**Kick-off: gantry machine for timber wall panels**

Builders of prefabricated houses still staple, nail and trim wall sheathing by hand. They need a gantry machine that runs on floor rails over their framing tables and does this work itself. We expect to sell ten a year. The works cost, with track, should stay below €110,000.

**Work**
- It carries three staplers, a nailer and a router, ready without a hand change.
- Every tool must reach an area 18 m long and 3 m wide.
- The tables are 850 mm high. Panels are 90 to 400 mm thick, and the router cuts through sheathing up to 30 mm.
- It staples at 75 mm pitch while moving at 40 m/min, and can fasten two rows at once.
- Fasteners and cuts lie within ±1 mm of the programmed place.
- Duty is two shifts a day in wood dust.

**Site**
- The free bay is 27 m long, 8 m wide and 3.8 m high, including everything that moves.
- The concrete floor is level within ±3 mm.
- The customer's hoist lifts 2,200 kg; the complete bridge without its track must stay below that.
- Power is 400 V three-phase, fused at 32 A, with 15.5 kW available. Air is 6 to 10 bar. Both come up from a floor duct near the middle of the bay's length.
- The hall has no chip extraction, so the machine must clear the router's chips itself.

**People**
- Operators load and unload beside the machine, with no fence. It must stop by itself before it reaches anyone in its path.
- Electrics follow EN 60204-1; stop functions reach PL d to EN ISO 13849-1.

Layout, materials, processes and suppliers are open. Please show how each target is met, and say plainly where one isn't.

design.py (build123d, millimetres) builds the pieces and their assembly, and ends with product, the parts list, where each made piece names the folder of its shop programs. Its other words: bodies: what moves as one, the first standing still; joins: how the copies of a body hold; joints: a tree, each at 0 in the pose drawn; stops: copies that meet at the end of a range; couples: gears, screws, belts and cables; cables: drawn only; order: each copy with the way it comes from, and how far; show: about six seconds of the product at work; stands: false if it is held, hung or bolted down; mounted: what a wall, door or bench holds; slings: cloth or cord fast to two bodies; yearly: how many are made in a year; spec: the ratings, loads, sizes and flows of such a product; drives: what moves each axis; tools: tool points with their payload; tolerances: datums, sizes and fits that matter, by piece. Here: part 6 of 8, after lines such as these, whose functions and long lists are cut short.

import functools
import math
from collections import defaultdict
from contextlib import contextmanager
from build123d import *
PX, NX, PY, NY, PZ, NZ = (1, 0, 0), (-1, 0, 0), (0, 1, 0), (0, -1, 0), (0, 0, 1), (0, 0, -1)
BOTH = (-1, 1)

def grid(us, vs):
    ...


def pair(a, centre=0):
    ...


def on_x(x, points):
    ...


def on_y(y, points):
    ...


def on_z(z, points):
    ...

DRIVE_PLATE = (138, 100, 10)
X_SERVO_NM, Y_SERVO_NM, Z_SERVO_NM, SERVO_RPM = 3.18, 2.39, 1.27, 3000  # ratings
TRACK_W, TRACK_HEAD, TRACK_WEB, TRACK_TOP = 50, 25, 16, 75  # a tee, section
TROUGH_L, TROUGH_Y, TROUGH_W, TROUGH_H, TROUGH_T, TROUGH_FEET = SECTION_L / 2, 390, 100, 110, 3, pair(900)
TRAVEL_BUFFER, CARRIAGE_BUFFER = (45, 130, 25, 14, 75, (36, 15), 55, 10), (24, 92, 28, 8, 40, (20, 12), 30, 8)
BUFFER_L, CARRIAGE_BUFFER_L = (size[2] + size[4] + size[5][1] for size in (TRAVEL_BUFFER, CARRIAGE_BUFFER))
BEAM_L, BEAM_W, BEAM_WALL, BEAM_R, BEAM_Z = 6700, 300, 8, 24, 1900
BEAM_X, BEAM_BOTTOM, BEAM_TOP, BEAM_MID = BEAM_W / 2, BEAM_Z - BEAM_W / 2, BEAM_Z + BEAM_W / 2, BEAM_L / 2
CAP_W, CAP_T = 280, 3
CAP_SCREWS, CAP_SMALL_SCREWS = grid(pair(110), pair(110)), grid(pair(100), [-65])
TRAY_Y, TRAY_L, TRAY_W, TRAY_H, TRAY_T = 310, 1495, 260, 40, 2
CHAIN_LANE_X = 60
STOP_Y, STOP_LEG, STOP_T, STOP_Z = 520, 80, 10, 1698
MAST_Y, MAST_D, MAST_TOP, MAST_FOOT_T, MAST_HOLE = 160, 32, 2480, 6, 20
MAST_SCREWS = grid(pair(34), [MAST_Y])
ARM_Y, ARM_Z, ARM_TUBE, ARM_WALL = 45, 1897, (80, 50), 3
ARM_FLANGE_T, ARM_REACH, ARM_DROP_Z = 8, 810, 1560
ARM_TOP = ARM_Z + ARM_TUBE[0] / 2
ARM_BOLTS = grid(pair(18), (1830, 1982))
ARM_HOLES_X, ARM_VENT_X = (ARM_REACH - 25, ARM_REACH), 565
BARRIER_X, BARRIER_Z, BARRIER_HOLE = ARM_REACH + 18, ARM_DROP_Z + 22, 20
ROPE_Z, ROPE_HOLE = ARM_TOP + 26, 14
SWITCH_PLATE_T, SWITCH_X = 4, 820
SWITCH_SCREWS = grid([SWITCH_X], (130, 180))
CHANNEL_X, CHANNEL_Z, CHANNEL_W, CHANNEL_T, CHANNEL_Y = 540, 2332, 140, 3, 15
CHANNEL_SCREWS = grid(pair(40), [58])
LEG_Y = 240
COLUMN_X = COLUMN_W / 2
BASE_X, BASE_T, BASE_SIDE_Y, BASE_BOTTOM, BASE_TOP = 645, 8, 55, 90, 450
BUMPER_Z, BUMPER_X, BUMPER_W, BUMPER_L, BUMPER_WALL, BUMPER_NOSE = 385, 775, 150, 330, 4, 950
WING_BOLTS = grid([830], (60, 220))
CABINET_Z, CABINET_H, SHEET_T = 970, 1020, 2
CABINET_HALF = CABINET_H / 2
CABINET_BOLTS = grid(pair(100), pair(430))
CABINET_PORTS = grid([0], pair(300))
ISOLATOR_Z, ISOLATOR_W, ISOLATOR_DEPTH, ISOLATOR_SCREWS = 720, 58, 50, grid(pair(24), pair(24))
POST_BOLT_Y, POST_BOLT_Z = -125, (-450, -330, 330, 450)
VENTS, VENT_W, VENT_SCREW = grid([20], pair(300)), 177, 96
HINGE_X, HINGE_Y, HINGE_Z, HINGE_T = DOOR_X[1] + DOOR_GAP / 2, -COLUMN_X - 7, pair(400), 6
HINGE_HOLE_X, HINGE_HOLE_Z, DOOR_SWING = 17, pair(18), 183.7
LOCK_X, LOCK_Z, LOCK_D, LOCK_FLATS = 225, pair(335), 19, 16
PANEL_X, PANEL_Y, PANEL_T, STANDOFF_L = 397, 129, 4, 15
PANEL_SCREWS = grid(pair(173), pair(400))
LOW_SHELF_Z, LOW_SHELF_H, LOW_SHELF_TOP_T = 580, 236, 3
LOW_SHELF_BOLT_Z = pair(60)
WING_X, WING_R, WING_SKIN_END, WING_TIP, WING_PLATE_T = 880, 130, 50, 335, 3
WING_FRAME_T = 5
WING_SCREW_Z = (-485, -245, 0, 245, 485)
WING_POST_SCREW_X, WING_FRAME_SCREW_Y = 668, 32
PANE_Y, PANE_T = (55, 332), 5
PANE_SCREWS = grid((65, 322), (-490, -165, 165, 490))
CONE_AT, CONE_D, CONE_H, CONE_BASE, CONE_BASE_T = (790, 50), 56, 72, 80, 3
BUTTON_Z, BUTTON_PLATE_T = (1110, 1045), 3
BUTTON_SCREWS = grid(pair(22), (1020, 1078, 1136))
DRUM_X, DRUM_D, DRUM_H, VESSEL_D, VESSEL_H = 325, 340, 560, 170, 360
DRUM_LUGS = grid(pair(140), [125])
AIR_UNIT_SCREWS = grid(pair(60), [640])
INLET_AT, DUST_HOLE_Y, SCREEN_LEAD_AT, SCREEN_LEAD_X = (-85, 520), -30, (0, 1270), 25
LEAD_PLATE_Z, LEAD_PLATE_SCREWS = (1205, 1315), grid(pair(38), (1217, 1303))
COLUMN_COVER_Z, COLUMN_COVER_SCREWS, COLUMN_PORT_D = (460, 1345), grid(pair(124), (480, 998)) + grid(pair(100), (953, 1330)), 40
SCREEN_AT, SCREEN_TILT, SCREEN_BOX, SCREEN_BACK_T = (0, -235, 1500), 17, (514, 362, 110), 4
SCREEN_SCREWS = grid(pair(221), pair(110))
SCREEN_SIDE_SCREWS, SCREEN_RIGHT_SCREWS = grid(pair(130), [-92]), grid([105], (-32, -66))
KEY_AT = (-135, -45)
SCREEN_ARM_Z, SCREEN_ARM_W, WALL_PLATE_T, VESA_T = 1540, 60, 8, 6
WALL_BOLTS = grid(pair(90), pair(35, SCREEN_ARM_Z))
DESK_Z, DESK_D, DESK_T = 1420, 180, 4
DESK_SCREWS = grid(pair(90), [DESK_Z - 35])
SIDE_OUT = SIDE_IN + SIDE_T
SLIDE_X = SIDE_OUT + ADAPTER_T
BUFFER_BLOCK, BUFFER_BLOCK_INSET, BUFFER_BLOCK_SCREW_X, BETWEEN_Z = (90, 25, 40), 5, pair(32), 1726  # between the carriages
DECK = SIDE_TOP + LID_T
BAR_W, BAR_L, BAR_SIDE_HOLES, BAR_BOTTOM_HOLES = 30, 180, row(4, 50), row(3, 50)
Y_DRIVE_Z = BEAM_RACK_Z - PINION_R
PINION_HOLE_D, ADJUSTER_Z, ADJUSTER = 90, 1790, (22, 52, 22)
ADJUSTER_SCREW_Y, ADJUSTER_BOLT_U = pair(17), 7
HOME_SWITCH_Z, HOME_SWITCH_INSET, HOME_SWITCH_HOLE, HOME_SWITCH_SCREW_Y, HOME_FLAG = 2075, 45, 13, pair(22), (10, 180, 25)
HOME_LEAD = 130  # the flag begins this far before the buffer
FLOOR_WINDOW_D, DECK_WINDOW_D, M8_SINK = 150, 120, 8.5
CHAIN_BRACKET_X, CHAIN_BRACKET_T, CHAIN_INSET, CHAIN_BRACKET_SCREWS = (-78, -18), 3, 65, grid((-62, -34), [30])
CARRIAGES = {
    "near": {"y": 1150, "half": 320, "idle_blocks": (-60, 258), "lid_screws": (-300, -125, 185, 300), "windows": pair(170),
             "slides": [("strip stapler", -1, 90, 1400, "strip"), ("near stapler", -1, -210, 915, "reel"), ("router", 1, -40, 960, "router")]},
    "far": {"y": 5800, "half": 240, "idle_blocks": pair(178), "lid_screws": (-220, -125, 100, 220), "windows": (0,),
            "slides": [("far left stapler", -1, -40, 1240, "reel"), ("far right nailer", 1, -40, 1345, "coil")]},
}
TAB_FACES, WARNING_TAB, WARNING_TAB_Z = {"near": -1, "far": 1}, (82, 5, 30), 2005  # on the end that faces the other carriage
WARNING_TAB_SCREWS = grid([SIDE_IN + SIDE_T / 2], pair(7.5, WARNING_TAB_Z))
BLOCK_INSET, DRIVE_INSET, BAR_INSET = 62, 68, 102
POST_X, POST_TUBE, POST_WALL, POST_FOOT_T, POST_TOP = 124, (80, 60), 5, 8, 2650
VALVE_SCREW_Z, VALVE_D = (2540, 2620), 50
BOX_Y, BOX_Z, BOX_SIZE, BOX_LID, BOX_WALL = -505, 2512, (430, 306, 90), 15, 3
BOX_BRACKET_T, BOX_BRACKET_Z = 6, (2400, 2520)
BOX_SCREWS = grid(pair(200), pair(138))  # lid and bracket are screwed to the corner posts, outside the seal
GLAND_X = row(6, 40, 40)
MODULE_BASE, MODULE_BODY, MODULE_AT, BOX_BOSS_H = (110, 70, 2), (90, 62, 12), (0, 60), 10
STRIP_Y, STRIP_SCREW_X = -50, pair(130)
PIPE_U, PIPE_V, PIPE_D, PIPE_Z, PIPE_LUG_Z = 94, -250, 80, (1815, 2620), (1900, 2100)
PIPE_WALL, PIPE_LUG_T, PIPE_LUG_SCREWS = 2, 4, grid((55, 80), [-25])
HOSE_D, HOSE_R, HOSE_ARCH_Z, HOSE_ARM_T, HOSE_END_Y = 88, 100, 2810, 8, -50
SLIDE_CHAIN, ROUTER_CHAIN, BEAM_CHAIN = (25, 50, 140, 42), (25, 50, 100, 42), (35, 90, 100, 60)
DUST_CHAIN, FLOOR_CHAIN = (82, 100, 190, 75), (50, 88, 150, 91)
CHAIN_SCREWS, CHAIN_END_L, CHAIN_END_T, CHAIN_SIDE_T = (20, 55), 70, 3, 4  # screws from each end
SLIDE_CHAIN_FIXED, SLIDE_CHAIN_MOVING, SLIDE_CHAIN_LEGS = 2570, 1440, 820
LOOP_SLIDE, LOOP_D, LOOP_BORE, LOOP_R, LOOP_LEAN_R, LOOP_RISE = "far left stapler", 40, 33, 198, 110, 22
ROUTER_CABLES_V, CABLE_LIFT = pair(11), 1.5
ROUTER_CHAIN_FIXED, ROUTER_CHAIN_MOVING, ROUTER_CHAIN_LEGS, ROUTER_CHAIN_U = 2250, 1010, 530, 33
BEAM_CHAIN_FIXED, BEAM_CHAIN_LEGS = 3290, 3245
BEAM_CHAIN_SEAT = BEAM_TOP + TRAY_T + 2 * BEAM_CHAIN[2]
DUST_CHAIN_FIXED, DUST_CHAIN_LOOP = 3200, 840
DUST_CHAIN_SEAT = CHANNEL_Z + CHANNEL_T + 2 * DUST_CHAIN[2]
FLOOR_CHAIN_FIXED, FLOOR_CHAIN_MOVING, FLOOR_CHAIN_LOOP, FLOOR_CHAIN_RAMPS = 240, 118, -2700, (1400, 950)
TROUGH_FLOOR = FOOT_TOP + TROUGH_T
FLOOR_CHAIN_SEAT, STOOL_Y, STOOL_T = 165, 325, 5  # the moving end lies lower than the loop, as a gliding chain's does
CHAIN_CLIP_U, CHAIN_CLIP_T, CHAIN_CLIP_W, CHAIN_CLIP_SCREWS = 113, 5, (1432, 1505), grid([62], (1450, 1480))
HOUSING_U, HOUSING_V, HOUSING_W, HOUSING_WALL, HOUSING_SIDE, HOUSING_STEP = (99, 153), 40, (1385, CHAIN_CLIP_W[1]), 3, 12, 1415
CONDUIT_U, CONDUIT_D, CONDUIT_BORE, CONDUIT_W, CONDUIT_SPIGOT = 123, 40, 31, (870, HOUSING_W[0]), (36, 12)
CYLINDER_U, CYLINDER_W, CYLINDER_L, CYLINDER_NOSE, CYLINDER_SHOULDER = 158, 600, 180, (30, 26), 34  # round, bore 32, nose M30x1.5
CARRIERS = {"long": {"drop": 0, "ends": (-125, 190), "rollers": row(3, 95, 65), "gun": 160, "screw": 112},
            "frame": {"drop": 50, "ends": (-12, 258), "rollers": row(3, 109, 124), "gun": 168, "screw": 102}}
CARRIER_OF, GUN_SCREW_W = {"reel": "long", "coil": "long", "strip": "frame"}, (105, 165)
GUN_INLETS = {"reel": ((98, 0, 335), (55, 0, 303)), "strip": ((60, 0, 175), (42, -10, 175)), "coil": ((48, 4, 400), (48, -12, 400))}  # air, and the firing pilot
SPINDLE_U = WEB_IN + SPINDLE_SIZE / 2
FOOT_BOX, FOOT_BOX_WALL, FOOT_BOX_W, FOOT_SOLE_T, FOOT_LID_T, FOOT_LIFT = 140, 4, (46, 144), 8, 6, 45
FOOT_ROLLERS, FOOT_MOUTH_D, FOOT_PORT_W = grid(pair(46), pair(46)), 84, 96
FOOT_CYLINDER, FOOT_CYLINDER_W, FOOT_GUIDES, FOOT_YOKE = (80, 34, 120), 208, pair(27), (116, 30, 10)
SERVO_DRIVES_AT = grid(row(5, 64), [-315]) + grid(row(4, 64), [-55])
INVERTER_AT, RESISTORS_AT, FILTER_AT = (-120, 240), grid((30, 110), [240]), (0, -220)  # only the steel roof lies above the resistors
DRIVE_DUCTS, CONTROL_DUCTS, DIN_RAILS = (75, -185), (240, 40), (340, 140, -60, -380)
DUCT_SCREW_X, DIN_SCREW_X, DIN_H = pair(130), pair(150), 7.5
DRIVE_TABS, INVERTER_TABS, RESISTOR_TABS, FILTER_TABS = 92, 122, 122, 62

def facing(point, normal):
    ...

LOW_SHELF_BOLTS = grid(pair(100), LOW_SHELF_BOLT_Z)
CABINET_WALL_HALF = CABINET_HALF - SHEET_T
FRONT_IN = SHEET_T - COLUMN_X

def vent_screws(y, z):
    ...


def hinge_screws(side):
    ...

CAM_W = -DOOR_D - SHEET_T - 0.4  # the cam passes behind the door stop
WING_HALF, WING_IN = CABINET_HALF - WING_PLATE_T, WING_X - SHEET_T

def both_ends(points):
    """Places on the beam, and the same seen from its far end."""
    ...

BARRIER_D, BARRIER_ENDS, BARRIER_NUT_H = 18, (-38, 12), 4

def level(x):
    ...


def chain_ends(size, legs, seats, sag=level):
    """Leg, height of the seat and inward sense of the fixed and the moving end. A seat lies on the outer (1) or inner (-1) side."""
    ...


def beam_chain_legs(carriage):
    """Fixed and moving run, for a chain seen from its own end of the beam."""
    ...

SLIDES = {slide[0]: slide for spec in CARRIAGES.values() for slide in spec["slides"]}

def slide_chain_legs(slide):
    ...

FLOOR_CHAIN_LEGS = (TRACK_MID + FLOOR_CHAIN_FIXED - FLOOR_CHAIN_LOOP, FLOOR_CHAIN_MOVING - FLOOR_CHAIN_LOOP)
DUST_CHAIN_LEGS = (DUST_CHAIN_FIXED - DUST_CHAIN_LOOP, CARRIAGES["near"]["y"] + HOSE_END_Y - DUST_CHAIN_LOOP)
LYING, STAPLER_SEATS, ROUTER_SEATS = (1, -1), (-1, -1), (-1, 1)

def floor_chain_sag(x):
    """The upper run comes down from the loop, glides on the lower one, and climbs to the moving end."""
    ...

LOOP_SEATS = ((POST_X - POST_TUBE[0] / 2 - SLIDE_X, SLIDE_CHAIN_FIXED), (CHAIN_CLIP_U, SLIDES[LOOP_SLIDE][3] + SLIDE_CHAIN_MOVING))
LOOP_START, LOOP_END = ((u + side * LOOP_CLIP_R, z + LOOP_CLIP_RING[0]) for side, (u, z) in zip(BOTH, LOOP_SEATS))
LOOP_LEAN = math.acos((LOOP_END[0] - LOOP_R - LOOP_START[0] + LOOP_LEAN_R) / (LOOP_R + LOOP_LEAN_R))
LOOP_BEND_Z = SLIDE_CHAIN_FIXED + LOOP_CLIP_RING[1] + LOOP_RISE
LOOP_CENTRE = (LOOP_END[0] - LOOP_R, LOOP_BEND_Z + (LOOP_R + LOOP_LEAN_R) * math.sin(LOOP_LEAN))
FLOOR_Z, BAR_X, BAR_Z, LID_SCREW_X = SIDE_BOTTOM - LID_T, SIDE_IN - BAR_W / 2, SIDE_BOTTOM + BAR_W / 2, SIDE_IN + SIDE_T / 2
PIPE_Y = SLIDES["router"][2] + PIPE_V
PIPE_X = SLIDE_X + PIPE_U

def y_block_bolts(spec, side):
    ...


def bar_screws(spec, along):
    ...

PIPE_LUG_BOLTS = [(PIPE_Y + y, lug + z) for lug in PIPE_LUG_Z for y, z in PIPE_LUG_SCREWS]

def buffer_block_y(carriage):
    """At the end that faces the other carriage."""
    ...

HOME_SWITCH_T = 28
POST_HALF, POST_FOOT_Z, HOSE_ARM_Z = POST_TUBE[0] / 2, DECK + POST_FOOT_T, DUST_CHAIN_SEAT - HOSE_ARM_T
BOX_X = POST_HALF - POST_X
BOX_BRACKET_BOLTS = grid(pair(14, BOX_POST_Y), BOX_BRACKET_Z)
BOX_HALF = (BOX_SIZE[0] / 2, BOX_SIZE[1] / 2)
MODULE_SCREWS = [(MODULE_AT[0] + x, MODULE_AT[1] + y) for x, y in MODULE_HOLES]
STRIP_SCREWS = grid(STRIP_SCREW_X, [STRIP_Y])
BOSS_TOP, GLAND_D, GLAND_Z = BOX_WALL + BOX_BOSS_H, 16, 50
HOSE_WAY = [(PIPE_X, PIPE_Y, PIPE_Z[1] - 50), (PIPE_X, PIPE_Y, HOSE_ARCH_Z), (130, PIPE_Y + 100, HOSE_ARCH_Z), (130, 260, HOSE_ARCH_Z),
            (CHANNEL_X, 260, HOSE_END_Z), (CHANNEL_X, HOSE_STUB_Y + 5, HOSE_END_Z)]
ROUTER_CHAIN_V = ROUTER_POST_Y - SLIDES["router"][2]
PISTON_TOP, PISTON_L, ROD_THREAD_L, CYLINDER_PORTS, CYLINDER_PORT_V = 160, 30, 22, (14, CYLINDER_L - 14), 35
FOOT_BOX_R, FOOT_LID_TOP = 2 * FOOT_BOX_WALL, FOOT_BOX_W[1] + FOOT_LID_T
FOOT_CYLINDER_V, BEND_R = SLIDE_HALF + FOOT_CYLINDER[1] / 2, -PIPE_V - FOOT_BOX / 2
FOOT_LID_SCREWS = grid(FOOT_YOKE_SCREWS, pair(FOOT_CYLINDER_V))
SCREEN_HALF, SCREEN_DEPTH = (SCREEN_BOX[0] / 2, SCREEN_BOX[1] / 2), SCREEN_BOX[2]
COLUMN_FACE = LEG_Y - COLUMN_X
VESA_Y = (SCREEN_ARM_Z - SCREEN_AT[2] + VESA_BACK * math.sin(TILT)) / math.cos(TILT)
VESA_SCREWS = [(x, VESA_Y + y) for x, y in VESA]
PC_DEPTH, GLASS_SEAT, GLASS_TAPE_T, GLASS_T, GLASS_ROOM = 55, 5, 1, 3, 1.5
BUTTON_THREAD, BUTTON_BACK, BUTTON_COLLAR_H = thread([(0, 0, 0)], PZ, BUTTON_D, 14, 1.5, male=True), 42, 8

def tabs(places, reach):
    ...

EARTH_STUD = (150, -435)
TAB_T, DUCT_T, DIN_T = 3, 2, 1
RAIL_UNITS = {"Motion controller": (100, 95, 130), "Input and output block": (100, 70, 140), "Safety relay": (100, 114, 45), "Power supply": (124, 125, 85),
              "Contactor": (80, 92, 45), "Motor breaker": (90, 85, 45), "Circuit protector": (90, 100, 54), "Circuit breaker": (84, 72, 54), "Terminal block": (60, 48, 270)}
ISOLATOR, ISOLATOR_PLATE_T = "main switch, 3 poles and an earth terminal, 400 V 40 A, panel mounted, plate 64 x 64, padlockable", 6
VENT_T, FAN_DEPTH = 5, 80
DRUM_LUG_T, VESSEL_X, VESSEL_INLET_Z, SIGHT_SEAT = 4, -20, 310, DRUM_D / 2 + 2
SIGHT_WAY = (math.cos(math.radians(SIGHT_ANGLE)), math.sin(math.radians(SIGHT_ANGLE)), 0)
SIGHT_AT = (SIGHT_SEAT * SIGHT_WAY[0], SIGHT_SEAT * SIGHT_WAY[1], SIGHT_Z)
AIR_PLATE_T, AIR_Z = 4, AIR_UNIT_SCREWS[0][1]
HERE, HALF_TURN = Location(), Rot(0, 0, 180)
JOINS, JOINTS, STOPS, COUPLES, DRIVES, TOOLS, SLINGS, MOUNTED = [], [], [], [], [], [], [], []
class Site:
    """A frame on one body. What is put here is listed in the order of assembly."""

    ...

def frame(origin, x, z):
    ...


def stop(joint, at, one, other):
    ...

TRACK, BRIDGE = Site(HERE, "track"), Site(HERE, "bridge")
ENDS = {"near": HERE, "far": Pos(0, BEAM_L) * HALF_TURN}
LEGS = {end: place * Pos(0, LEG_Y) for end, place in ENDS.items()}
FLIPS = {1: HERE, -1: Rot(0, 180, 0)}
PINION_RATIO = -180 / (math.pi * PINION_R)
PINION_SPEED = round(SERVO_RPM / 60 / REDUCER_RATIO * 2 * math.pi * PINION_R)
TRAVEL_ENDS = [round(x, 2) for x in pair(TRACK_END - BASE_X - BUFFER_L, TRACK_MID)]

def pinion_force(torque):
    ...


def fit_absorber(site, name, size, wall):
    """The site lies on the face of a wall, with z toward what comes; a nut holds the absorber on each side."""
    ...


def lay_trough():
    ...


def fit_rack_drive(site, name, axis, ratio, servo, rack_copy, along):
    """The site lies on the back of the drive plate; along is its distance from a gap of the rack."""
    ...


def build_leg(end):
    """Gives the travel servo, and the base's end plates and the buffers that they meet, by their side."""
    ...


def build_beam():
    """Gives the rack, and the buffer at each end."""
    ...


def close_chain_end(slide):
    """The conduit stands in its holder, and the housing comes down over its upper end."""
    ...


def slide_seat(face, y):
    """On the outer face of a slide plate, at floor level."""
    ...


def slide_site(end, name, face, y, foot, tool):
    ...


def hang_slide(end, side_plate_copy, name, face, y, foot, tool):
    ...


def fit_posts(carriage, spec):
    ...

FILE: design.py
def fit_dust_line(carriage):
    with carriage.group("dust pipe", PX, 100):
        pipe_copy = carriage.put("Dust pipe", Pos(PIPE_X, PIPE_Y, PIPE_Z[0]))
        for z in PIPE_LUG_Z:
            carriage.put("Pipe bracket", Pos(SIDE_OUT, PIPE_Y, z), PZ, 800, weld=[pipe_copy])
        carriage.put("Pipe wiper", Pos(PIPE_X, PIPE_Y, PIPE_Z[0]), NZ, 30, glue=[pipe_copy])
    carriage.fasteners("Cap screw", 8, 16, on_x(SIDE_OUT + PIPE_LUG_T, PIPE_LUG_BOLTS), PX)
    foot = slide_site("near", *SLIDES["router"]).at(Pos(SPINDLE_U, 0), "router foot")
    with foot.group("router foot", NZ, 300):
        box = foot.put("Router foot box")
        bend = foot.put("Dust bend", Pos(PIPE_U - SPINDLE_U, -FOOT_BOX / 2, FOOT_PORT_W), NY, 30, weld=[box])
        foot.put("Inner dust pipe", Pos(PIPE_U - SPINDLE_U, PIPE_V, FOOT_PORT_W + BEND_R), PZ, 30, weld=[bend])
        foot.put("Router foot sole", HERE, NZ, 30, weld=[box])
        foot.put("Router foot lid", HERE, PZ, 30, weld=[box])
        foot.put_all("Small ball roller", [Pos(u, v, FOOT_BOX_W[0] - FOOT_SOLE_T) for u, v in FOOT_ROLLERS], NZ, 30)
    foot.fasteners("Cap screw", 6, 16, on_z(FOOT_LID_TOP + FOOT_YOKE[2], FOOT_LID_SCREWS), PZ)
    clips = [carriage.put("Hose clip", facing(Vector(end) + Vector(way) * 15, way), way, 200) for end, way in ((HOSE_WAY[0], PZ), (HOSE_WAY[-1], PY))]
    hose = carriage.step([carriage.place("Dust hose")], in_place="threaded")[0]  # bent by hand and pushed over both pipe ends
    JOINS.extend([clip, hose, "clamp"] for clip in clips)


BOX_FRAME = frame((BOX_X, BOX_Y, BOX_Z), NY, NX)


def fit_junction_box(carriage):
    carriage.put("Box bracket", HERE, PX, 40)
    carriage.fasteners("Cap screw", 5, 12, on_x(BOX_X + BOX_BRACKET_T, BOX_BRACKET_BOLTS), PX)
    box = carriage.at(BOX_FRAME)
    with box.group("junction box", PZ, 150):
        box.put("Junction box")
        box.put_all("Cable gland", [facing((x, -BOX_HALF[1], GLAND_Z), NY) for x in GLAND_X], NY, 30)
        box.put("Terminal strip", Pos(0, STRIP_Y, BOSS_TOP), PZ, 100)
        box.fasteners("Cap screw", 4, 12, on_z(BOSS_TOP + 4, STRIP_SCREWS), PZ, travel=100)
        box.put("Valve output module", Pos(*MODULE_AT, BOSS_TOP), PZ, 100)
        box.fasteners("Cap screw", 3, 8, on_z(BOSS_TOP + MODULE_BASE[2], MODULE_SCREWS), PZ, travel=100)
    box.fasteners("Button screw", 5, 16, on_z(-BOX_BRACKET_T, BOX_SCREWS), NZ)
    box.put("Junction box lid", Pos(0, 0, BOX_SIZE[2]), PZ, 30)
    box.fasteners("Cap screw", 5, 20, on_z(BOX_SIZE[2] + BOX_LID - 5, BOX_SCREWS), PZ, travel=30)


def carriage_site(end):
    return Site(Pos(0, CARRIAGES[end]["y"]), f"{end} carriage")


def build_carriage(end, rack_copy):
    """Gives the floor plate, which meets the buffer at the beam's end, and what meets the other carriage."""
    spec, carriage, sides = CARRIAGES[end], carriage_site(end), {}
    for face, word in zip(BOTH, ("idle", "drive")):
        out, outer = (face, 0, 0), face * SIDE_OUT
        with carriage.group(f"{end} {word} side", out, 500):
            sides[face] = carriage.put(f"{end.title()} {word} side")
            carriage.put_all("Corner bar", [Pos(face * BAR_X, y, BAR_Z) for y in pair(spec["half"] - BAR_INSET)], (-face, 0, 0), 20)
            carriage.fasteners("Cap screw", 8, 25, on_x(outer - face * M8_SINK, grid(bar_screws(spec, BAR_SIDE_HOLES), [BAR_Z])), out, travel=40)
        carriage.bolts_on_washers(8, 30, on_x(outer, y_block_bolts(spec, face)), out)
    floor = carriage.step([carriage.place(f"{end.title()} carriage floor")], path=Site(ENDS[end], "bridge").path((0, 0, -30), (0, 1200, 0), (0, 0, -600)))[0]
    carriage.fasteners("Cap screw", 8, 20, on_z(FLOOR_Z + M8_SINK, grid(pair(BAR_X), bar_screws(spec, BAR_BOTTOM_HOLES))), NZ, travel=35)
    bumper = carriage.at(Pos(0, buffer_block_y(end)) * Rot(ENDS[end].orientation))
    if end == "near":
        meets = bumper.put("Buffer striker", HERE, PY, 60)
    else:
        with bumper.group("buffer between the carriages", PY, 160):
            bumper.put("Buffer block")
            meets = fit_absorber(bumper.at(facing((0, BUFFER_BLOCK[1] / 2, BETWEEN_Z), PY)), "Carriage buffer", CARRIAGE_BUFFER, BUFFER_BLOCK[1])
    bumper.fasteners("Cap screw", 8, 20, on_z(FLOOR_Z + M8_SINK, grid(BUFFER_BLOCK_SCREW_X, [0])), NZ, travel=35)
    carriage.put(f"{end.title()} deck", HERE, PZ, 1200)
    carriage.fasteners("Cap screw", 8, 20, on_z(DECK - M8_SINK, grid(pair(LID_SCREW_X), spec["lid_screws"])), PZ, travel=35)
    for slide in spec["slides"]:
        hang_slide(end, sides[slide[1]], *slide)
    drive_y = spec["half"] - DRIVE_INSET
    motor = fit_rack_drive(carriage.at(frame((SIDE_OUT, drive_y, Y_DRIVE_Z), NY, PX)), f"{end} carriage", carriage.body, -PINION_RATIO, "Carriage servo", rack_copy, BEAM_MID - spec["y"] - drive_y)
    DRIVES.append({"joint": carriage.body, "by": motor, "rated": pinion_force(Y_SERVO_NM), "peak": 3 * pinion_force(Y_SERVO_NM), "speed": PINION_SPEED})
    adjuster = carriage.at(Pos(SIDE_OUT, drive_y, ADJUSTER_Z))
    adjuster.put("Mesh adjuster", HERE, PX, 300)
    adjuster.fasteners("Cap screw", 6, 35, on_x(ADJUSTER[0], grid(ADJUSTER_SCREW_Y, [0])), PX)
    adjuster.fasteners("Nut", 6, 0, [(ADJUSTER_BOLT_U, 0, ADJUSTER[2] / 2)], PZ, PX, 40)
    adjuster.fasteners("Hex bolt", 6, 55, [(ADJUSTER_BOLT_U, 0, Y_DRIVE_Z - DRIVE_PLATE[1] / 2 - 55 - ADJUSTER_Z)], NZ, travel=150)
    switch = carriage.at(frame((SIDE_OUT, spec["half"] - HOME_SWITCH_INSET, HOME_SWITCH_Z), PY, PX))
    switch.put("Home switch", HERE, PZ, 100)
    switch.fasteners("Cap screw", 5, 40, on_z(HOME_SWITCH_T, grid(HOME_SWITCH_SCREW_Y, [0])), PZ)
    bracket = carriage.at(Rot(ENDS[end].orientation) * Pos(0, CHAIN_INSET - spec["half"]))
    bracket.put("Chain bracket", HERE, PZ, 100)
    bracket.fasteners("Cap screw", 6, 16, on_z(DECK + CHAIN_BRACKET_T, CHAIN_BRACKET_SCREWS), PZ, travel=110)
    tab = carriage.at(Rot(0, 0, 90 - 90 * TAB_FACES[end]) * Pos(0, -spec["half"]))
    tab.put("Warning tab", HERE, NY, 30)
    tab.fasteners("Button screw", 5, 12, on_y(-WARNING_TAB[1], WARNING_TAB_SCREWS), NY)
    fit_posts(carriage, spec)
    if end == "near":
        fit_dust_line(carriage)
        fit_junction_box(carriage)
    return floor, meets


def slide_chain(name, face, y, foot, tool):
    """The chain's size, the place of its moving end out from the carriage, and its frame on the carriage."""
    size, u, v, fixed = (ROUTER_CHAIN, ROUTER_CHAIN_U, ROUTER_CHAIN_V, ROUTER_CHAIN_FIXED) if tool == "router" else (SLIDE_CHAIN, CHAIN_CLIP_U, 0, SLIDE_CHAIN_FIXED)
    return size, u, slide_seat(face, y) * frame((u + size[0] / 2 - size[2], v, fixed + slide_chain_legs(name)[0]), NZ, PX)


def beam_chain_frame(end):
    return ENDS[end] * frame((-CHAIN_LANE_X, BEAM_CHAIN_FIXED - beam_chain_legs(end)[0], BEAM_CHAIN_SEAT + BEAM_CHAIN[0] / 2 - BEAM_CHAIN[2]), PY, PZ)


DUST_CHAIN_FRAME = frame((CHANNEL_X, DUST_CHAIN_LOOP, DUST_CHAIN_SEAT + DUST_CHAIN[0] / 2 - DUST_CHAIN[2]), PY, PZ)
FLOOR_CHAIN_FRAME = Pos(FLOOR_CHAIN_LOOP, BEAM_L - LEG_Y - TROUGH_Y, TROUGH_FLOOR + FLOOR_CHAIN[0] / 2 + FLOOR_CHAIN[2])


def lay_chain(fixed, moving, name, place, size, legs, seats, walls, rides=False, sag=level):
    """Fixed and moving are bodies, and walls what each end is screwed to: one under 5 thick takes nuts. The place is in the product's frame."""
    site = Site(place, fixed)
    site.lay(name, moving, rides)
    for body, (leg, seat, inward), wall in zip((fixed, moving), chain_ends(size, legs, seats, sag), walls):
        end, screws = site.at(body=body), [(leg - s, 0, seat + inward * CHAIN_END_T) for s in CHAIN_SCREWS]
        if wall < 5:
            end.through_bolts("Button screw", 5, 12, screws, (0, 0, inward), CHAIN_END_T + wall, 14)
        else:
            end.fasteners("Button screw", 5, 2 * ((CHAIN_END_T + wall) // 2), screws, (0, 0, inward), travel=size[0] + 15)


def lay_loop(carriage, slide):
    seat, moving = carriage.at(slide_seat(*slide[1:3])), f"{slide[0]} slide"
    clips = []
    for side, body, (u, z) in zip(BOTH, (carriage.body, moving), LOOP_SEATS):
        clip = seat.at(Pos(u, 0, z) * Rot(0, 0, 90 - 90 * side), body)
        clips.append(clip.put("Conduit clip", HERE, PX, 40))
        clip.fasteners("Button screw", 5, 8, on_x(CHAIN_END_T, grid([0], CHAIN_SCREWS)), PX, travel=40)
    loop = seat.step([seat.place("Conduit loop", body=moving)], in_place="threaded")[0]  # bent by hand and pushed into both clips
    JOINS.extend([clip, loop, "clamp"] for clip in clips)
    SLINGS.append([loop, carriage.body, moving])


def lay_chains():
    lay_chain("track", "bridge", "Floor chain", FLOOR_CHAIN_FRAME, FLOOR_CHAIN, FLOOR_CHAIN_LEGS, LYING, (TROUGH_T, STOOL_T), sag=floor_chain_sag)
    lay_chain("bridge", "near carriage", "Dust hose chain", DUST_CHAIN_FRAME, DUST_CHAIN, DUST_CHAIN_LEGS, LYING, (CHANNEL_T, HOSE_ARM_T))
    for end, spec in CARRIAGES.items():
        carriage = carriage_site(end)
        lay_chain("bridge", carriage.body, f"{end.title()} carriage chain", beam_chain_frame(end), BEAM_CHAIN, beam_chain_legs(end), LYING, (TRAY_T + BEAM_WALL, CHAIN_BRACKET_T))
        for slide in spec["slides"]:
            (size, _, place), seats = slide_chain(*slide), ROUTER_SEATS if slide[4] == "router" else STAPLER_SEATS
            if slide[0] == LOOP_SLIDE:
                lay_loop(carriage, slide)
            else:
                lay_chain(carriage.body, f"{slide[0]} slide", f"{slide[0].capitalize()} chain", carriage.frame * place, size, slide_chain_legs(slide[0]), seats, (POST_WALL, CHAIN_CLIP_T),
                          slide[4] in ("reel", "coil"))
            if slide[4] != "router":
                close_chain_end(slide_site(end, *slide))


def fit_outriggers():
    for end, place in ENDS.items():
        site = BRIDGE.at(place)
        site.put("Beam cap", Pos(0, 0, BEAM_Z), NY, 30)
        site.fasteners("Button screw", 6, 12, [(x, -CAP_T, BEAM_Z + z) for x, z in CAP_SCREWS], NY)
        site.fasteners("Button screw", 4, 10, [(x, -CAP_T, BEAM_Z + z) for x, z in CAP_SMALL_SCREWS], NY)
        for side, word in zip(BOTH, ("left", "right")):
            arm = BRIDGE.at(Pos(site.point((0, ARM_Y, 0))) * Rot(0, 0, 90 - 90 * side))
            with arm.group(f"{end} {word} outrigger", PX, 900):
                flange = arm.put("Outrigger flange")
                tube = arm.put("Outrigger arm", HERE, PX, 30, weld=[flange])
                arm.put("Outrigger drop", HERE, PX, 100, weld=[tube])
                if side > 0:
                    post = site.at(Pos(site.way(PX)[0] * CHANNEL_X, 0))
                    upright = post.put("Channel post", HERE, PZ, 30, weld=[tube])
                    post.put("Channel post cap", Pos(0, 0, CHANNEL_Z), PZ, 30, weld=[upright])
                    for wall in BOTH if end == "far" else ():  # the rope runs through this post
                        post.bush("Rope grommet", (wall * CHANNEL_W / 2, ARM_Y, ROPE_Z), (wall, 0, 0), upright)
                arm.bush("Wall grommet", (BEAM_X, 0, ARM_Z), NX, flange)
            arm.fasteners("Hex bolt", 8, 16, on_x(BEAM_X + ARM_FLANGE_T, ARM_BOLTS), PX)
            if end == "far" or side > 0:
                arm.bush("Wall grommet", (BEAM_X + ARM_FLANGE_T, 0, ROPE_Z), PX, flange)
            if (end, side) != ("near", 1):
                arm.put("Rope eye", Pos(ARM_REACH, 0, ARM_TOP) * Rot(0, 0, 45 * side * (end == "far")), PZ, 30)
                arm.fasteners("Nut", 6, 0, [(ARM_REACH, 0, ARM_TOP - ARM_WALL)], NZ, travel=ARM_TOP - ARM_DROP_Z)
    with BRIDGE.group("hose channel", PZ, 200):
        line = BRIDGE.at(Pos(CHANNEL_X, 0, CHANNEL_Z))
        middle = line.put("Middle hose channel", Rot(0, 0, 90))
        for end, place in ENDS.items():
            line.at(place).put(f"{end.title()} hose channel", Rot(0, 0, 90), NY, 30, weld=[middle])
    BRIDGE.fasteners("Button screw", 6, 10, [(CHANNEL_X + x, y, CHANNEL_Z + CHANNEL_T) for x, y in both_ends(CHANNEL_SCREWS)], PZ, travel=160)
    top = BRIDGE.at(Pos(0, 0, ARM_TOP))
    with top.group("rope switch", PZ, 40):
        top.step([top.place(name, Pos(0, 0, SWITCH_PLATE_T)) for name in ("Rope switch", "Rope tensioner")])
        top.put("Switch plate", HERE, NZ, 20)
        top.fasteners("Cap screw", 5, 12, on_z(0, SWITCH_SCREWS), NZ)
    top.through_bolts("Button screw", 6, 16, on_z(SWITCH_PLATE_T, grid(ARM_HOLES_X, [ARM_Y])), PZ, SWITCH_PLATE_T + ARM_WALL, 90)
    for end, word in zip(ENDS, ("receiver", "sender")):
        for x in pair(BARRIER_X):
            wall = BRIDGE.at(ENDS[end] * facing((x, ARM_Y + ARM_TUBE[1] / 2, BARRIER_Z), PY))
            BRIDGE.step([wall.place("Barrier nut", Pos(0, 0, -ARM_WALL - BARRIER_NUT_H))], NZ, 45)
            wall.put(f"Light barrier {word}", HERE, PZ, 60)
            wall.put("Barrier nut", HERE, PZ, 30)
    with BRIDGE.group("mast", PZ, 60):
        foot = BRIDGE.put("Mast foot", Pos(0, 0, BEAM_TOP))
        mast = BRIDGE.put("Mast", Pos(0, MAST_Y, BEAM_TOP + MAST_FOOT_T), PZ, 30, weld=[foot])
        BRIDGE.bush("Wall grommet", (0, MAST_Y, BEAM_TOP), NZ, foot)
        BRIDGE.put("Antenna", Pos(0, MAST_Y, MAST_TOP), PZ, 30, glue=[mast])
    BRIDGE.fasteners("Cap screw", 6, 14, on_z(BEAM_TOP + MAST_FOOT_T, MAST_SCREWS), PZ)


def panel_site(side):
    """The face of the mounting plate in the cabinet on this side."""
    return BRIDGE.at(LEGS["near"] * frame((side * PANEL_X, PANEL_Y, CABINET_Z), PX, NY))


RAIL_ROWS = (("Motion controller", "Input and output block"), ("Safety relay", "Power supply", "Circuit protector", "Contactor", "Contactor"),
             ("Circuit breaker",) * 3 + ("Motor breaker", "Contactor"), ("Terminal block",))


def rail_places():
    """Each unit on the top-hat rails, with its place."""
    for y, names in zip(DIN_RAILS, RAIL_ROWS):
        x = -142
        for name in names:
            yield name, (x + RAIL_UNITS[name][2] / 2, y)
            x += RAIL_UNITS[name][2] + 2

def fill_panel(panel, side):
    def screwed(name, places, screws, t):
        copies = panel.put_all(name, [Pos(*p) for p in places], PZ, 190)
        panel.fasteners("Cap screw", 4, 8, on_z(t, screws), PZ, travel=190)
        return copies

    panel.put("Control mounting plate" if side > 0 else "Drive mounting plate")
    ducts = CONTROL_DUCTS if side > 0 else DRIVE_DUCTS
    screwed("Wiring duct", grid([0], ducts), grid(DUCT_SCREW_X, ducts), DUCT_T)
    if side > 0:
        screwed("Mains filter", [FILTER_AT], tabs([FILTER_AT], FILTER_TABS), TAB_T)
        rails = dict(zip(DIN_RAILS, screwed("Top-hat rail", grid([0], DIN_RAILS), grid(DIN_SCREW_X, DIN_RAILS), DIN_T)))
        for name, (x, y) in rail_places():
            panel.put(name, Pos(x, y), PZ, 140, snap=[rails[y]])
    else:
        for name, places, reach in (("Servo drive", SERVO_DRIVES_AT, DRIVE_TABS), ("Spindle inverter", [INVERTER_AT], INVERTER_TABS), ("Brake resistor", RESISTORS_AT, RESISTOR_TABS)):
            screwed(name, places, tabs(places, reach), TAB_T)
    panel.through_bolts("Hex bolt", 6, 12, [(*EARTH_STUD, 0)], PZ, PANEL_T, 190)


def fit_door(site, name, door_stop):
    door = site.at(frame((0, -COLUMN_X, 0), PX, NY), name)
    locks, units = {f"{name} lock {k}": door.at(Pos(LOCK_X, z)) for k, z in enumerate(LOCK_Z, 1)}, {}
    with site.group(name, NY, 60):
        door_copy = door.put("Door")
        door.put("Door seal", HERE, PZ, 20, glue=[door_copy])
        for body, lock in locks.items():
            units[body] = lock.step([lock.place("Lock housing"), lock.place("Lock core", body=body)], PZ, 40)
            lock.put("Lock nut", Pos(0, 0, -SHEET_T - 2.5), NZ, 40)
    for z in HINGE_Z:
        pin = site.at(Pos(HINGE_X, HINGE_Y, z))
        leaves = pin.step([pin.place("Hinge frame leaf"), pin.place("Hinge door leaf", body=name)], NY, 30)
    for side, leaf in zip(BOTH, (site.at(body=name), site)):
        leaf.fasteners("Countersunk screw", 5, 16, on_y(-COLUMN_X - HINGE_T, hinge_screws(side)), NY)
        leaf.fasteners("Nut", 5, 0, on_y(FRONT_IN, hinge_screws(side)), PY)
    site.joint(name, "hinge", (HINGE_X, HINGE_Y, 0), PZ, (0, DOOR_SWING), holds_by="hand", after=dict.fromkeys(locks, 90))
    stop(name, 0, door_copy, door_stop)
    stop(name, DOOR_SWING, *leaves[::-1])
    for body, lock in locks.items():
        lock.at(body=body).put("Lock cam", HERE, NZ, 10)
        lock.at(body=body).fasteners("Button screw", 5, 10, [(0, 0, CAM_W - 2.5)], NZ)
        lock.joint(body, "hinge", (0, 0, 0), PZ, (0, 90), holds_by=units[body])
        for end in (0, 90):
            stop(body, end, *units[body][::-1])


def fit_guard(site, name, side):
    """Gives the roof. The frame of a guard on side -1 is upside down."""
    with site.group(name, PX, 300):
        post = site.put("Guard post", Pos(BASE_X, FRONT_IN))
        plates = [site.put(plate, Pos(0, 0, up * side * (CABINET_HALF - WING_PLATE_T / 2)), (0, 0, up * side), 20, weld=[post]) for plate, up in (("Guard floor", -1), ("Guard roof", 1))]
        frame_copy = site.put("Pane frame", HERE, PX, 30, weld=plates)
        site.put("Pane seal", Pos(WING_IN - WING_FRAME_T, WING_TIP - 22), PY, 40, glue=[frame_copy])
    site.through_bolts("Hex bolt", 8, 16, on_z(-side * WING_HALF, WING_BOLTS), (0, 0, side), WING_PLATE_T + BUMPER_WALL)
    return plates[1]


def close_guard(site):
    site.put("Guard skin", HERE, (1, -1, 0), 300)
    site.fasteners("Button screw", 5, 8, on_y(-COLUMN_X, grid([WING_POST_SCREW_X], WING_SCREW_Z)), NY)
    site.fasteners("Button screw", 5, 8, on_x(WING_X, grid([WING_FRAME_SCREW_Y], WING_SCREW_Z)), PX)
    site.put("Tinted pane", Pos(WING_IN, 0), PX, 100)
    site.fasteners("Button screw", 5, 10, on_x(WING_IN + PANE_T, PANE_SCREWS), PX)


def fit_cabinet(side, word):
    site, panel = BRIDGE.at(LEGS["near"] * Pos(0, 0, CABINET_Z) * FLIPS[side]), panel_site(side)
    standoffs = [(PANEL_X + x, z) for x, z in PANEL_SCREWS]
    with site.group(f"{word} cabinet", NY, 400):
        shell = site.put("Cabinet shell")
        front = site.put("Cabinet front", HERE, NY, 30, weld=[shell])
        for z, way in ((-CABINET_HALF, NZ), (CABINET_WALL_HALF, PZ)):
            if way == PZ:
                door_stop = site.put("Door stop", HERE, PZ, CABINET_H, weld=[shell])
            site.put("Cabinet lid", Pos(0, 0, z), way, 30, weld=[shell, front])
        site.put_all("Panel standoff", [facing(p, NY) for p in on_y(COLUMN_X - SHEET_T, standoffs)], NY, 320)
        site.fasteners("Button screw", 6, 8, on_y(COLUMN_X, standoffs), PY)
    site.fasteners("Hex bolt", 6, 10, on_x(COLUMN_X + SHEET_T, CABINET_BOLTS), PX)
    for port in on_x(COLUMN_X + SHEET_T, CABINET_PORTS):
        site.bush("Cable bush", port, PX, "Near column-1")
    roof = fit_guard(site, f"near {word} guard", side)
    site.fasteners("Cap screw", 5, 8, on_x(BASE_X - SHEET_T, grid([POST_BOLT_Y], POST_BOLT_Z)), NX)
    with panel.group(f"{word} mounting plate", PZ, 400):
        fill_panel(panel, side)
    panel.fasteners("Cap screw", 6, 10, on_z(0, PANEL_SCREWS), PZ, travel=320)
    for y, z in VENTS:
        site.put("Filter fan" if z * side < 0 else "Outlet filter", frame((BASE_X, y, z), PY, PX), PX, 100)
        site.fasteners("Button screw", 4, 12, on_x(BASE_X + VENT_T, vent_screws(y, z)), PX)
        for point in on_x(BASE_X - SHEET_T, vent_screws(y, z)):
            site.fasteners("Nut", 4, 0, [point], NX, moves=((-10, 0, 0), (0, -100 - point[1], 0), (-100, 0, 0), (0, -150, 0)))
    close_guard(site)
    fit_door(site, f"{word} door", door_stop)
    if side > 0:
        base = site.put("Cone base", Pos(*CONE_AT, CABINET_HALF), (1, -1, 0), 200, glue=[roof])
        site.put("Marker cone", Pos(*CONE_AT, CABINET_HALF + CONE_BASE_T), (1, -1, 0), 200, glue=[base])


def fit_far_side(side, word):
    leg = BRIDGE.at(LEGS["far"])
    shelf = leg.at(Pos(0, 0, LOW_SHELF_Z) * FLIPS[side])
    with shelf.group(f"{word} shelf", NY, 400):
        shell = shelf.put("Shelf shell")
        top = Pos(0, 0, LOW_SHELF_H / 2) if side > 0 else Pos(0, 0, -LOW_SHELF_H / 2 - LOW_SHELF_TOP_T)
        shelf.put("Shelf top", top, (0, 0, side), 30, weld=[shell])
    shelf.fasteners("Hex bolt", 6, 10, on_x(COLUMN_X + SHEET_T, LOW_SHELF_BOLTS), PX)
    guard = leg.at(Pos(0, 0, CABINET_Z) * FLIPS[side])
    fit_guard(guard, f"far {word} guard", side)
    shelf.fasteners("Cap screw", 5, 8, on_x(BASE_X - SHEET_T, grid([POST_BOLT_Y], LOW_SHELF_BOLT_Z)), NX)
    close_guard(guard)


DRUM_FRAME = LEGS["far"] * Pos(DRUM_X, 0, LOW_SHELF_Z + LOW_SHELF_H / 2 + LOW_SHELF_TOP_T)


def fit_services():
    drum, face = BRIDGE.at(DRUM_FRAME), BRIDGE.at(LEGS["far"] * Pos(0, COLUMN_X))
    parts = [("Dust drum", HERE), ("Filter vessel", Pos(VESSEL_X, 0, DRUM_H)), ("Turbine head", Pos(VESSEL_X, 0, DRUM_H + VESSEL_H)),
             *[(name, facing(SIGHT_AT, SIGHT_WAY)) for name in ("Sight glass", "Sight glass ring")], *[("Drum foot", Rot(0, 0, math.degrees(math.atan2(y, x)))) for x, y in DRUM_LUGS]]
    drum.step([drum.place(*part) for part in parts], PY, 400)
    drum.through_bolts("Hex bolt", 6, 16, on_z(DRUM_LUG_T, DRUM_LUGS), PZ, DRUM_LUG_T + LOW_SHELF_TOP_T)
    booster = drum.at(Pos(-2 * DRUM_X, 0))  # on the other shelf
    booster.put("Air booster", HERE, PY, 400)
    booster.through_bolts("Hex bolt", 6, 16, on_z(DRUM_LUG_T, DRUM_LUGS), PZ, DRUM_LUG_T + LOW_SHELF_TOP_T)
    JOINS.append([*face.step([face.place("Air service unit"), face.place("Air valve knob", Pos(-90, 35, AIR_Z - 17))], PY, 1500), "press"])
    face.fasteners("Button screw", 6, 10, on_y(AIR_PLATE_T, AIR_UNIT_SCREWS), PY, travel=100)


def fit_button(site, parts, place, sheet):
    button = site.at(place)
    button.step([button.place(name, Pos(0, 0, BUTTON_COLLAR_H * k)) for k, name in enumerate(parts)], PZ, 60)
    button.put("Button nut", Pos(0, 0, -sheet - 6), NZ, 50)


SCREEN = BRIDGE.at(Pos(SCREEN_AT) * Rot(90 - SCREEN_TILT, 0, 0))


def fit_column_cover():
    face = BRIDGE.at(Pos(0, COLUMN_FACE - SHEET_T))
    with face.group("column cover", NY, 100):
        face.put("Column cover", Pos(0, SHEET_T))
        switch = face.at(frame((0, 0, ISOLATOR_Z), PX, NY))
        switch.put("Isolator", HERE, NZ, 30)
        switch.put("Isolator handle", HERE, PZ, 30)
        switch.fasteners("Button screw", 4, 16, on_z(ISOLATOR_PLATE_T, ISOLATOR_SCREWS), PZ)
    face.fasteners("Button screw", 5, 8, on_y(0, COLUMN_COVER_SCREWS), NY)
    with face.group("button plate", NY, 60):
        face.put("Button plate")
        for z, parts in zip(BUTTON_Z, (("Stop button body", "Stop button head"), ("Reset button body", "Reset button cap"))):
            fit_button(face, parts, facing((0, -BUTTON_PLATE_T, z), NY), BUTTON_PLATE_T)
    face.fasteners("Button screw", 4, 10, on_y(-BUTTON_PLATE_T, BUTTON_SCREWS), NY, travel=50)
    face.put("Grommet", facing((SCREEN_LEAD_AT[0], -BUTTON_PLATE_T, SCREEN_LEAD_AT[1]), NY), NY, 20, snap=[face.put("Lead plate", HERE, NY, 30)])
    face.fasteners("Button screw", 4, 10, on_y(-BUTTON_PLATE_T, LEAD_PLATE_SCREWS), NY)


def fit_screen():
    face = BRIDGE.at(Pos(0, COLUMN_FACE))
    face.put("Desk shelf", HERE, NY, 60)
    face.fasteners("Button screw", 6, 10, on_y(-DESK_T, DESK_SCREWS), NY, travel=200)
    with face.group("screen arm", NY, 200):
        wall = face.put("Wall plate")
        arm = face.put("Screen arm", Pos(0, -WALL_PLATE_T, SCREEN_ARM_Z), NY, 30, weld=[wall])
        SCREEN.put("Screen plate", Pos(0, VESA_Y, -SCREEN_DEPTH), PZ, 30, weld=[arm])
    face.fasteners("Button screw", 6, 16, on_y(-WALL_PLATE_T, WALL_BOLTS), NY, travel=250)
    SCREEN.put("Screen back", HERE, PZ, 60)
    SCREEN.fasteners("Button screw", 4, 10, on_z(SCREEN_BACK_T - SCREEN_DEPTH, VESA_SCREWS), PZ, travel=50)
    with SCREEN.group("screen", PZ, 140):
        SCREEN.put("Grommet", facing((SCREEN_LEAD_X, -SCREEN_HALF[1], -40), NY), NY, 20, snap=[SCREEN.put("Screen housing")])
        fit_button(SCREEN, ["Key switch"], facing((-SCREEN_HALF[0], *KEY_AT), NX), SHEET_T)
        SCREEN.through_bolts("Button screw", 4, 8, on_x(SCREEN_HALF[0], SCREEN_RIGHT_SCREWS), PX, SHEET_T)
        tape = SCREEN.put("Glass tape", Pos(0, 0, GLASS_SEAT), PZ, 20, glue=[SCREEN.put("Panel PC", HERE, PZ, 80)])
        SCREEN.put("Touch glass", Pos(0, 0, GLASS_SEAT + GLASS_TAPE_T), PZ, 20, glue=[tape])
        SCREEN.fasteners("Button screw", 4, 8, on_z(-SHEET_T, SCREEN_SCREWS), NZ, travel=130)
    for side in BOTH:
        SCREEN.fasteners("Button screw", 4, 8, on_x(side * SCREEN_HALF[0], SCREEN_SIDE_SCREWS), (side, 0, 0))


BUFFER_Y = STOP_Y + CARRIAGE_BUFFER_L
NEAR, FAR = CARRIAGES.values()
CARRIAGE_GAP = FAR["y"] - FAR["half"] - NEAR["y"] - NEAR["half"] - CARRIAGE_BUFFER_L + 2 * BUFFER_BLOCK_INSET
# Each range ends at the other carriage as drawn; with that one parked at its own buffer, near goes 60 and far 230 further
CARRIAGE_RANGES = {"near": (BUFFER_Y + NEAR["half"] - NEAR["y"], CARRIAGE_GAP), "far": (-CARRIAGE_GAP, BEAM_L - BUFFER_Y - FAR["half"] - FAR["y"])}
HOME_Y = {end: spec["y"] + CARRIAGE_RANGES[end][end == "far"] + spec["half"] - HOME_SWITCH_INSET + side * (HOME_FLAG[1] / 2 - HOME_LEAD) for side, (end, spec) in zip(BOTH, CARRIAGES.items())}


def lay_out():
    TRACK.joint("bridge", "slide", (0, LEG_Y, TRACK_TOP), PX, TRAVEL_ENDS)
    lay_trough()
    legs = {end: build_leg(end) for end in ENDS}
    _, end_plates, buffers = legs["near"]
    for side, at in zip(BOTH, TRAVEL_ENDS):
        stop("bridge", at, end_plates[side], buffers[side])
    force = pinion_force(X_SERVO_NM)
    for motor, _, _ in legs.values():  # one servo in each leg, geared together by the controller
        DRIVES.append({"joint": "bridge", "by": motor, "rated": force, "peak": 3 * force, "speed": PINION_SPEED, "brake": True})
    rack_copy, buffers = build_beam()
    meeting = {}
    for end, span in CARRIAGE_RANGES.items():
        BRIDGE.joint(f"{end} carriage", "slide", (0, CARRIAGES[end]["y"], BEAM_Z), PY, span)
        floor, meeting[end] = build_carriage(end, rack_copy)
        stop(f"{end} carriage", span[end == "far"], floor, buffers[end])
    for end, span in CARRIAGE_RANGES.items():
        stop(f"{end} carriage", span[end == "near"], *meeting.values())
    for side, word in zip(BOTH, ("left", "right")):
        fit_cabinet(side, word)
        fit_far_side(-side, word)
    fit_services()
    fit_outriggers()
    fit_column_cover()
    fit_screen()
    lay_chains()


lay_out()

# ================================================================ cables and hoses
# Supply rails
#   400 V 3~, fused 32 A at the hall's feed: floor chain > isolator > mains filter > three branches: both contactors in series > a C16 breaker
#       each for the servo drives (10 A) and the spindle inverter (9 A); motor breaker > contactor > dust extractor (4.8 A); C16 > 24 V supply.
#       It is 6 mm2 from the hall's feed to each breaker.
#   Earth, 6 mm2: mains cable > the isolator's earth terminal > terminal block > a stud on each mounting plate > that cabinet's door, and its shell
#       and the column, by ring terminals on toothed washers.
#       Motors and extractor have it in their cables. The screen, the buttons and the junction box carry 24 V only.
#   24 V, 20 A, from the power supply through four fuse channels: controller and panel PC 3 A; drive logic and seven brakes 9 A;
#       safety relay, scanners, light barriers and contactors 2.5 A; valves, sensors and fans 3 A.
#   Air, 6 to 10 bar, with two staplers firing up to 2420 l/min from the hall and 1100 l/min after the booster: floor chain (two hoses, bore 13) > air booster > a hose (bore 19) > air service unit > a hose of its own (bore 11) to the
#       valve island beside each gun's slide > its cylinder (two hoses, bore 4), its gun (bore 10) and the gun's firing pilot (bore 2.5).
#       The strip stapler's island also works both cylinders of the router's foot (two hoses, bore 2.5). The hoses lose 0.45 bar after the booster,
#       and 0.7 bar before it, where the air that drives it passes too.
#   Chips: router's foot > bend > telescopic pipe > arched hose (bore 80, 20 m/s at 360 m3/h) > reducer > hose in the chain (bore 60) > extractor; 0.08 bar in all.
# Loads and signals
#   Travel servos (2 x 1 kW, 7.5 A peak), carriage servos (2 x 750 W, 6 A peak), slide servos (5 x 400 W, 4 A peak): one servo drive each,
#       10.5 A peak, by one hybrid cable, 4 x 1.5 with a brake pair from the drive's brake output and an encoder pair.
#   Spindle, 8 A: inverter, by 4 x 1.5 with its encoder pair. One brake resistor is on the drives' DC bus and one on the inverter's chopper;
#       their thermal switches, in series, go to an input.
#   Near valve islands: five outputs > multicore > junction box > valve output module. Far valve islands, dump valve and the extractor's
#       contactor: outputs, direct. Carriage home switches, reed switches and pressure switch: inputs, by the same multicores.
#       The controller keeps the carriages apart by their absolute encoders.
#   Safety relay, two channels each: stop button; rope switch; a scanner at each end of each leg, whose field reaches 2.3 m along the track and to
#       the middle of the span; a light barrier before and one behind the tools; the limit switches of the two legs, which also square the bridge.
#       The scanners' fields are taught round the table, the floor chain and the end stops; the encoders of both legs select the set for the bridge's place.
#       On a trip it drops the dump valve and has all drives brake on a ramp (the bridge stops in 280, the spindle in 4 s); after 5 s it drops both
#       contactors and the safe torque off inputs of the servo drives and the inverter, until the reset button is pressed.
#   Panel PC, with the key switch, and antenna: controller. Controller, terminals, servo drives and inverter: EtherCAT.
CABLES = []
BLACK_LEAD, GREY_LEAD, RED_LEAD, BLUE_LEAD, EARTH_LEAD = "black rubber", "#6c6e70 plastic", "#d2452a plastic", "#2c5f9e plastic", "#7fa52a plastic"
# the lines of a gun's slide: diameter, finish, and place in the chain and in a conduit, across and outward
SERVO_LINE = (10, BLACK_LEAD, (15, CABLE_LIFT), (10.5, 0))
GUN_LINES = ((6, BLACK_LEAD, (5.5, -2), (3, -9)), (6, BLACK_LEAD, (5.5, 4.5), (3, 9)), (14, "#e6e4dc plastic", (-5.5, CABLE_LIFT), (-8, 0)),
             (4, RED_LEAD, (-17, 4), (-6, 10)), (4, GREY_LEAD, (-17, -1), (-6, -10)))
NEAR_LEG, FAR_LEG = (BRIDGE.at(place) for place in LEGS.values())
TRUNK_Z, LOW_PORT_Z, HIGH_PORT_Z = BEAM_Z - 50, *(CABINET_Z + z for _, z in CABINET_PORTS)
MAINS_LANE, MAINS_LINK_D, ISOLATOR_EARTH_X = (42, 0), 11, 22
RISE_Y = BEAM_MID + 15  # the lines rise behind the middle of their bush, to have room for the bend into the chain


def corners(site, *points, radius=0):
    return [(site.body, Vector(site.point(p)), radius) for p in points]


def cable(d, finish, way):
    """Rounds each corner of the way to four diameters, or to what there is room for."""
    runs = [b[1] - a[1] for a, b in zip(way, way[1:])]
    wanted = [0, *[(radius or 4 * d) * math.tan(math.radians(a.get_angle(b)) / 2) for (_, _, radius), a, b in zip(way[1:], runs, runs[1:])], 0]
    room = [min(1, 0.99 * run.length / (a + b + 1e-6)) for run, a, b in zip(runs, wanted, wanted[1:])]
    through = []
    for k, (body, point, _) in enumerate(way):
        reach = wanted[k] * min(room[max(k - 1, 0):k + 1])
        for side, run in ((-1, k - 1), (1, k)):
            if 0 <= run < len(runs) and (reach > 2 or side > 0 or k == len(runs)):
                heading = runs[run].normalized()
                through.append([body, [round(v, 1) for v in point + heading * (side * reach)], [round(v, 3) for v in heading]])
    CABLES.append({"d": d, "finish": finish, "through": through})


def through_chain(place, size, legs, fixed, moving, across, outward=0):
    radius = size[2] + outward
    ends = [(Site(place, body), leg, side * radius) for body, leg, side in zip((fixed, moving), legs, BOTH)]
    runs = [corners(site, (leg, across, z)) + corners(site, (-radius, across, z), radius=radius) for site, leg, z in ends]
    return runs[0] + runs[1][::-1]


def terminal(name, copy=0, x=0, upper=True):
    """From a unit on the top-hat rails out to the plane of the wiring."""
    at = [place for unit, place in rail_places() if unit == name][copy]
    height, depth, _ = RAIL_UNITS[name]
    y = at[1] + (height / 2 - 7) * (1 if upper else -1)
    return corners(panel_site(1), (at[0] + x, y, DIN_H + depth - 22), (at[0] + x, y, 200))


def isolator(way, x=0):
    """From the main switch, downward (-1) or upward (1), inside the near column."""
    return corners(NEAR_LEG, *[(x, ISOLATOR_DEPTH / 2 - COLUMN_X, ISOLATOR_Z + way * z) for z in (ISOLATOR_W / 2, 130)])


def plug(side, at, reach, depth, upper=False):
    """From a unit on a mounting plate out to the plane of the wiring."""
    y = at[1] + (reach - 10) / 2 * (1 if upper else -1)
    return corners(panel_site(side), (at[0], y, depth + 12), (at[0], y, 225))


def port(side, z, lane):
    """Out of a cabinet to the middle of the near column."""
    a, b = lane
    return corners(NEAR_LEG, (side * 245, b - 80, z + a), (side * 200, b, z + a), (a, b, z + a))


def trunk(side, lane, z=HIGH_PORT_Z):
    return port(side, z, lane) + corners(NEAR_LEG, (*lane, TRUNK_Z - lane[1]))


def far_riser(lane, z):
    """From the end of the beam down the far column."""
    return corners(BRIDGE, (lane[0], BEAM_L - LEG_Y - lane[1], TRUNK_Z - lane[1]), (lane[0], BEAM_L - LEG_Y - lane[1], z))


def to_carriage(end, lane):
    """From inside the beam, through its chain, to the deck."""
    (a, b), site = lane, BRIDGE.at(ENDS[end])
    a, carriage, legs = a + 10, f"{end} carriage", beam_chain_legs(end)
    x = a - CHAIN_LANE_X
    rise = corners(site, (x, RISE_Y + b, TRUNK_Z), (x, RISE_Y + b, BEAM_TOP + TRAY_T + BEAM_CHAIN[0] / 2 + b))
    run = through_chain(beam_chain_frame(end), BEAM_CHAIN, legs, "bridge", carriage, -a, -b)
    gathered = 0.8 * a + 6  # the lines draw together in the chain's end, to pass the post
    return rise + run[1:-1] + corners(Site(beam_chain_frame(end), carriage), *[(legs[1] + s, -u, BEAM_CHAIN[2] - b) for s, u in ((-CHAIN_END_L, a), (0, gathered), (120, gathered))])


def to_slide(end, slide, across, lift=CABLE_LIFT):
    """From beside the post, through the slide's chain, to below its moving end."""
    (size, _, place), carriage, legs = slide_chain(*slide), carriage_site(end), slide_chain_legs(slide[0])
    run = through_chain(carriage.frame * place, size, legs, carriage.body, f"{slide[0]} slide", across, lift)
    lead_in = [(legs[0] + 45, across, -size[2] - lift)] if slide[4] == "router" else [(legs[0] + 130, across, -size[2] - 25), (legs[0] + 25, across, -size[2] - lift)]
    return corners(carriage.at(place), *lead_in) + run[1:]


def through_loop(end, slide, across, lift):
    """From beside the post, round the loop of conduit."""
    seat, (u, z), start = carriage_site(end).at(slide_seat(*slide[1:3])), LOOP_CENTRE, LOOP_START[0] - lift
    large, small, half = LOOP_R + lift, LOOP_LEAN_R - lift, math.tan(LOOP_LEAN / 2)
    return (corners(seat, (LOOP_START[0] - 14, across, SLIDE_CHAIN_FIXED - 130), (start, across, SLIDE_CHAIN_FIXED - 25)) + corners(seat, (start, across, LOOP_BEND_Z + small * half), radius=small)
            + corners(seat, (u - large, across, z - large * half), (u - large, across, z + large), radius=large) + corners(seat.at(body=f"{slide[0]} slide"), (u + large, across, z + large), radius=large))


def to_housing(end, slide, line):
    """From beside the post into the housing at the top of a gun's slide. Gives that way, and where it runs down in the housing."""
    if slide[0] == LOOP_SLIDE:
        across, lift = line[3]
        return through_loop(end, slide, across, lift), (LOOP_END[0] + lift, across)
    across, lift = line[2]
    return to_slide(end, slide, across, lift)[:-1], (CHAIN_CLIP_U + SLIDE_CHAIN[0] / 2 + lift, across)


def island(end, slide, v, drop):
    """From under a valve island, downward."""
    seat = carriage_site(end).at(slide_seat(*slide[1:3]))
    u, z = POST_X + POST_HALF + 36 - SLIDE_X, VALVE_SCREW_Z[0] + (12 if v == 0 else -4)
    return corners(seat, (u, v * slide[1], z), (u, v * slide[1], z - drop))


def round_post(end, slide, k):
    """The kth line from a valve island, to the inner side of its post."""
    (face, y), z = slide[1:3], VALVE_SCREW_Z[0] - 150 - 10 * k
    return island(end, slide, 36, 90 + 10 * k) + corners(carriage_site(end), (face * 170, y + 85, z), (face * 45, y + 85, z))


def wire_stapler(end, slide):
    site, tool = slide_site(end, *slide), slide[4]
    gun = site.at(Pos(CARRIERS[CARRIER_OF[tool]]["gun"], 0), f"{slide[0]} stroke")
    out, below = CYLINDER_PORT_V + 28, CONDUIT_W[0] - 50
    tails = [corners(site, (u, out, top), (CYLINDER_U, out, CYLINDER_W + w), (CYLINDER_U, CYLINDER_PORT_V, CYLINDER_W + w))
             for w, u, top in zip(CYLINDER_PORTS, (CYLINDER_U - 18, CYLINDER_U), (below - 70, below - 8))]
    for k, (x, v, w) in enumerate(GUN_INLETS[tool]):  # air and pilot hang in a bow that gives the stroke
        bow = 0.17 * (below - w) + 85
        tails.append(corners(site, (195, -60 - 14 * k, below - 45), (CYLINDER_U + 20 + x, -bow - 14 * k, (below + w) / 2 + 10), radius=80) + corners(gun, (x, v, w + 75), (x, v, w), radius=60))
    tails.append(corners(site, (CYLINDER_U - 25, -24, below - 10), (CYLINDER_U, 0, below - 10), (CYLINDER_U, 0, CYLINDER_W + CYLINDER_L)))
    for k, (line, tail) in enumerate(zip(GUN_LINES, tails)):
        (way, down), (v, lift) = to_housing(end, slide, line), line[3]
        gathered = corners(site, (*down, HOUSING_W[1] - 5 if slide[0] == LOOP_SLIDE else CHAIN_CLIP_W[0] - 4), *[(CONDUIT_U + lift, v, w) for w in (HOUSING_W[0] + 20, below)])
        cable(*line[:2], round_post(end, slide, k) + way + gathered + tail)
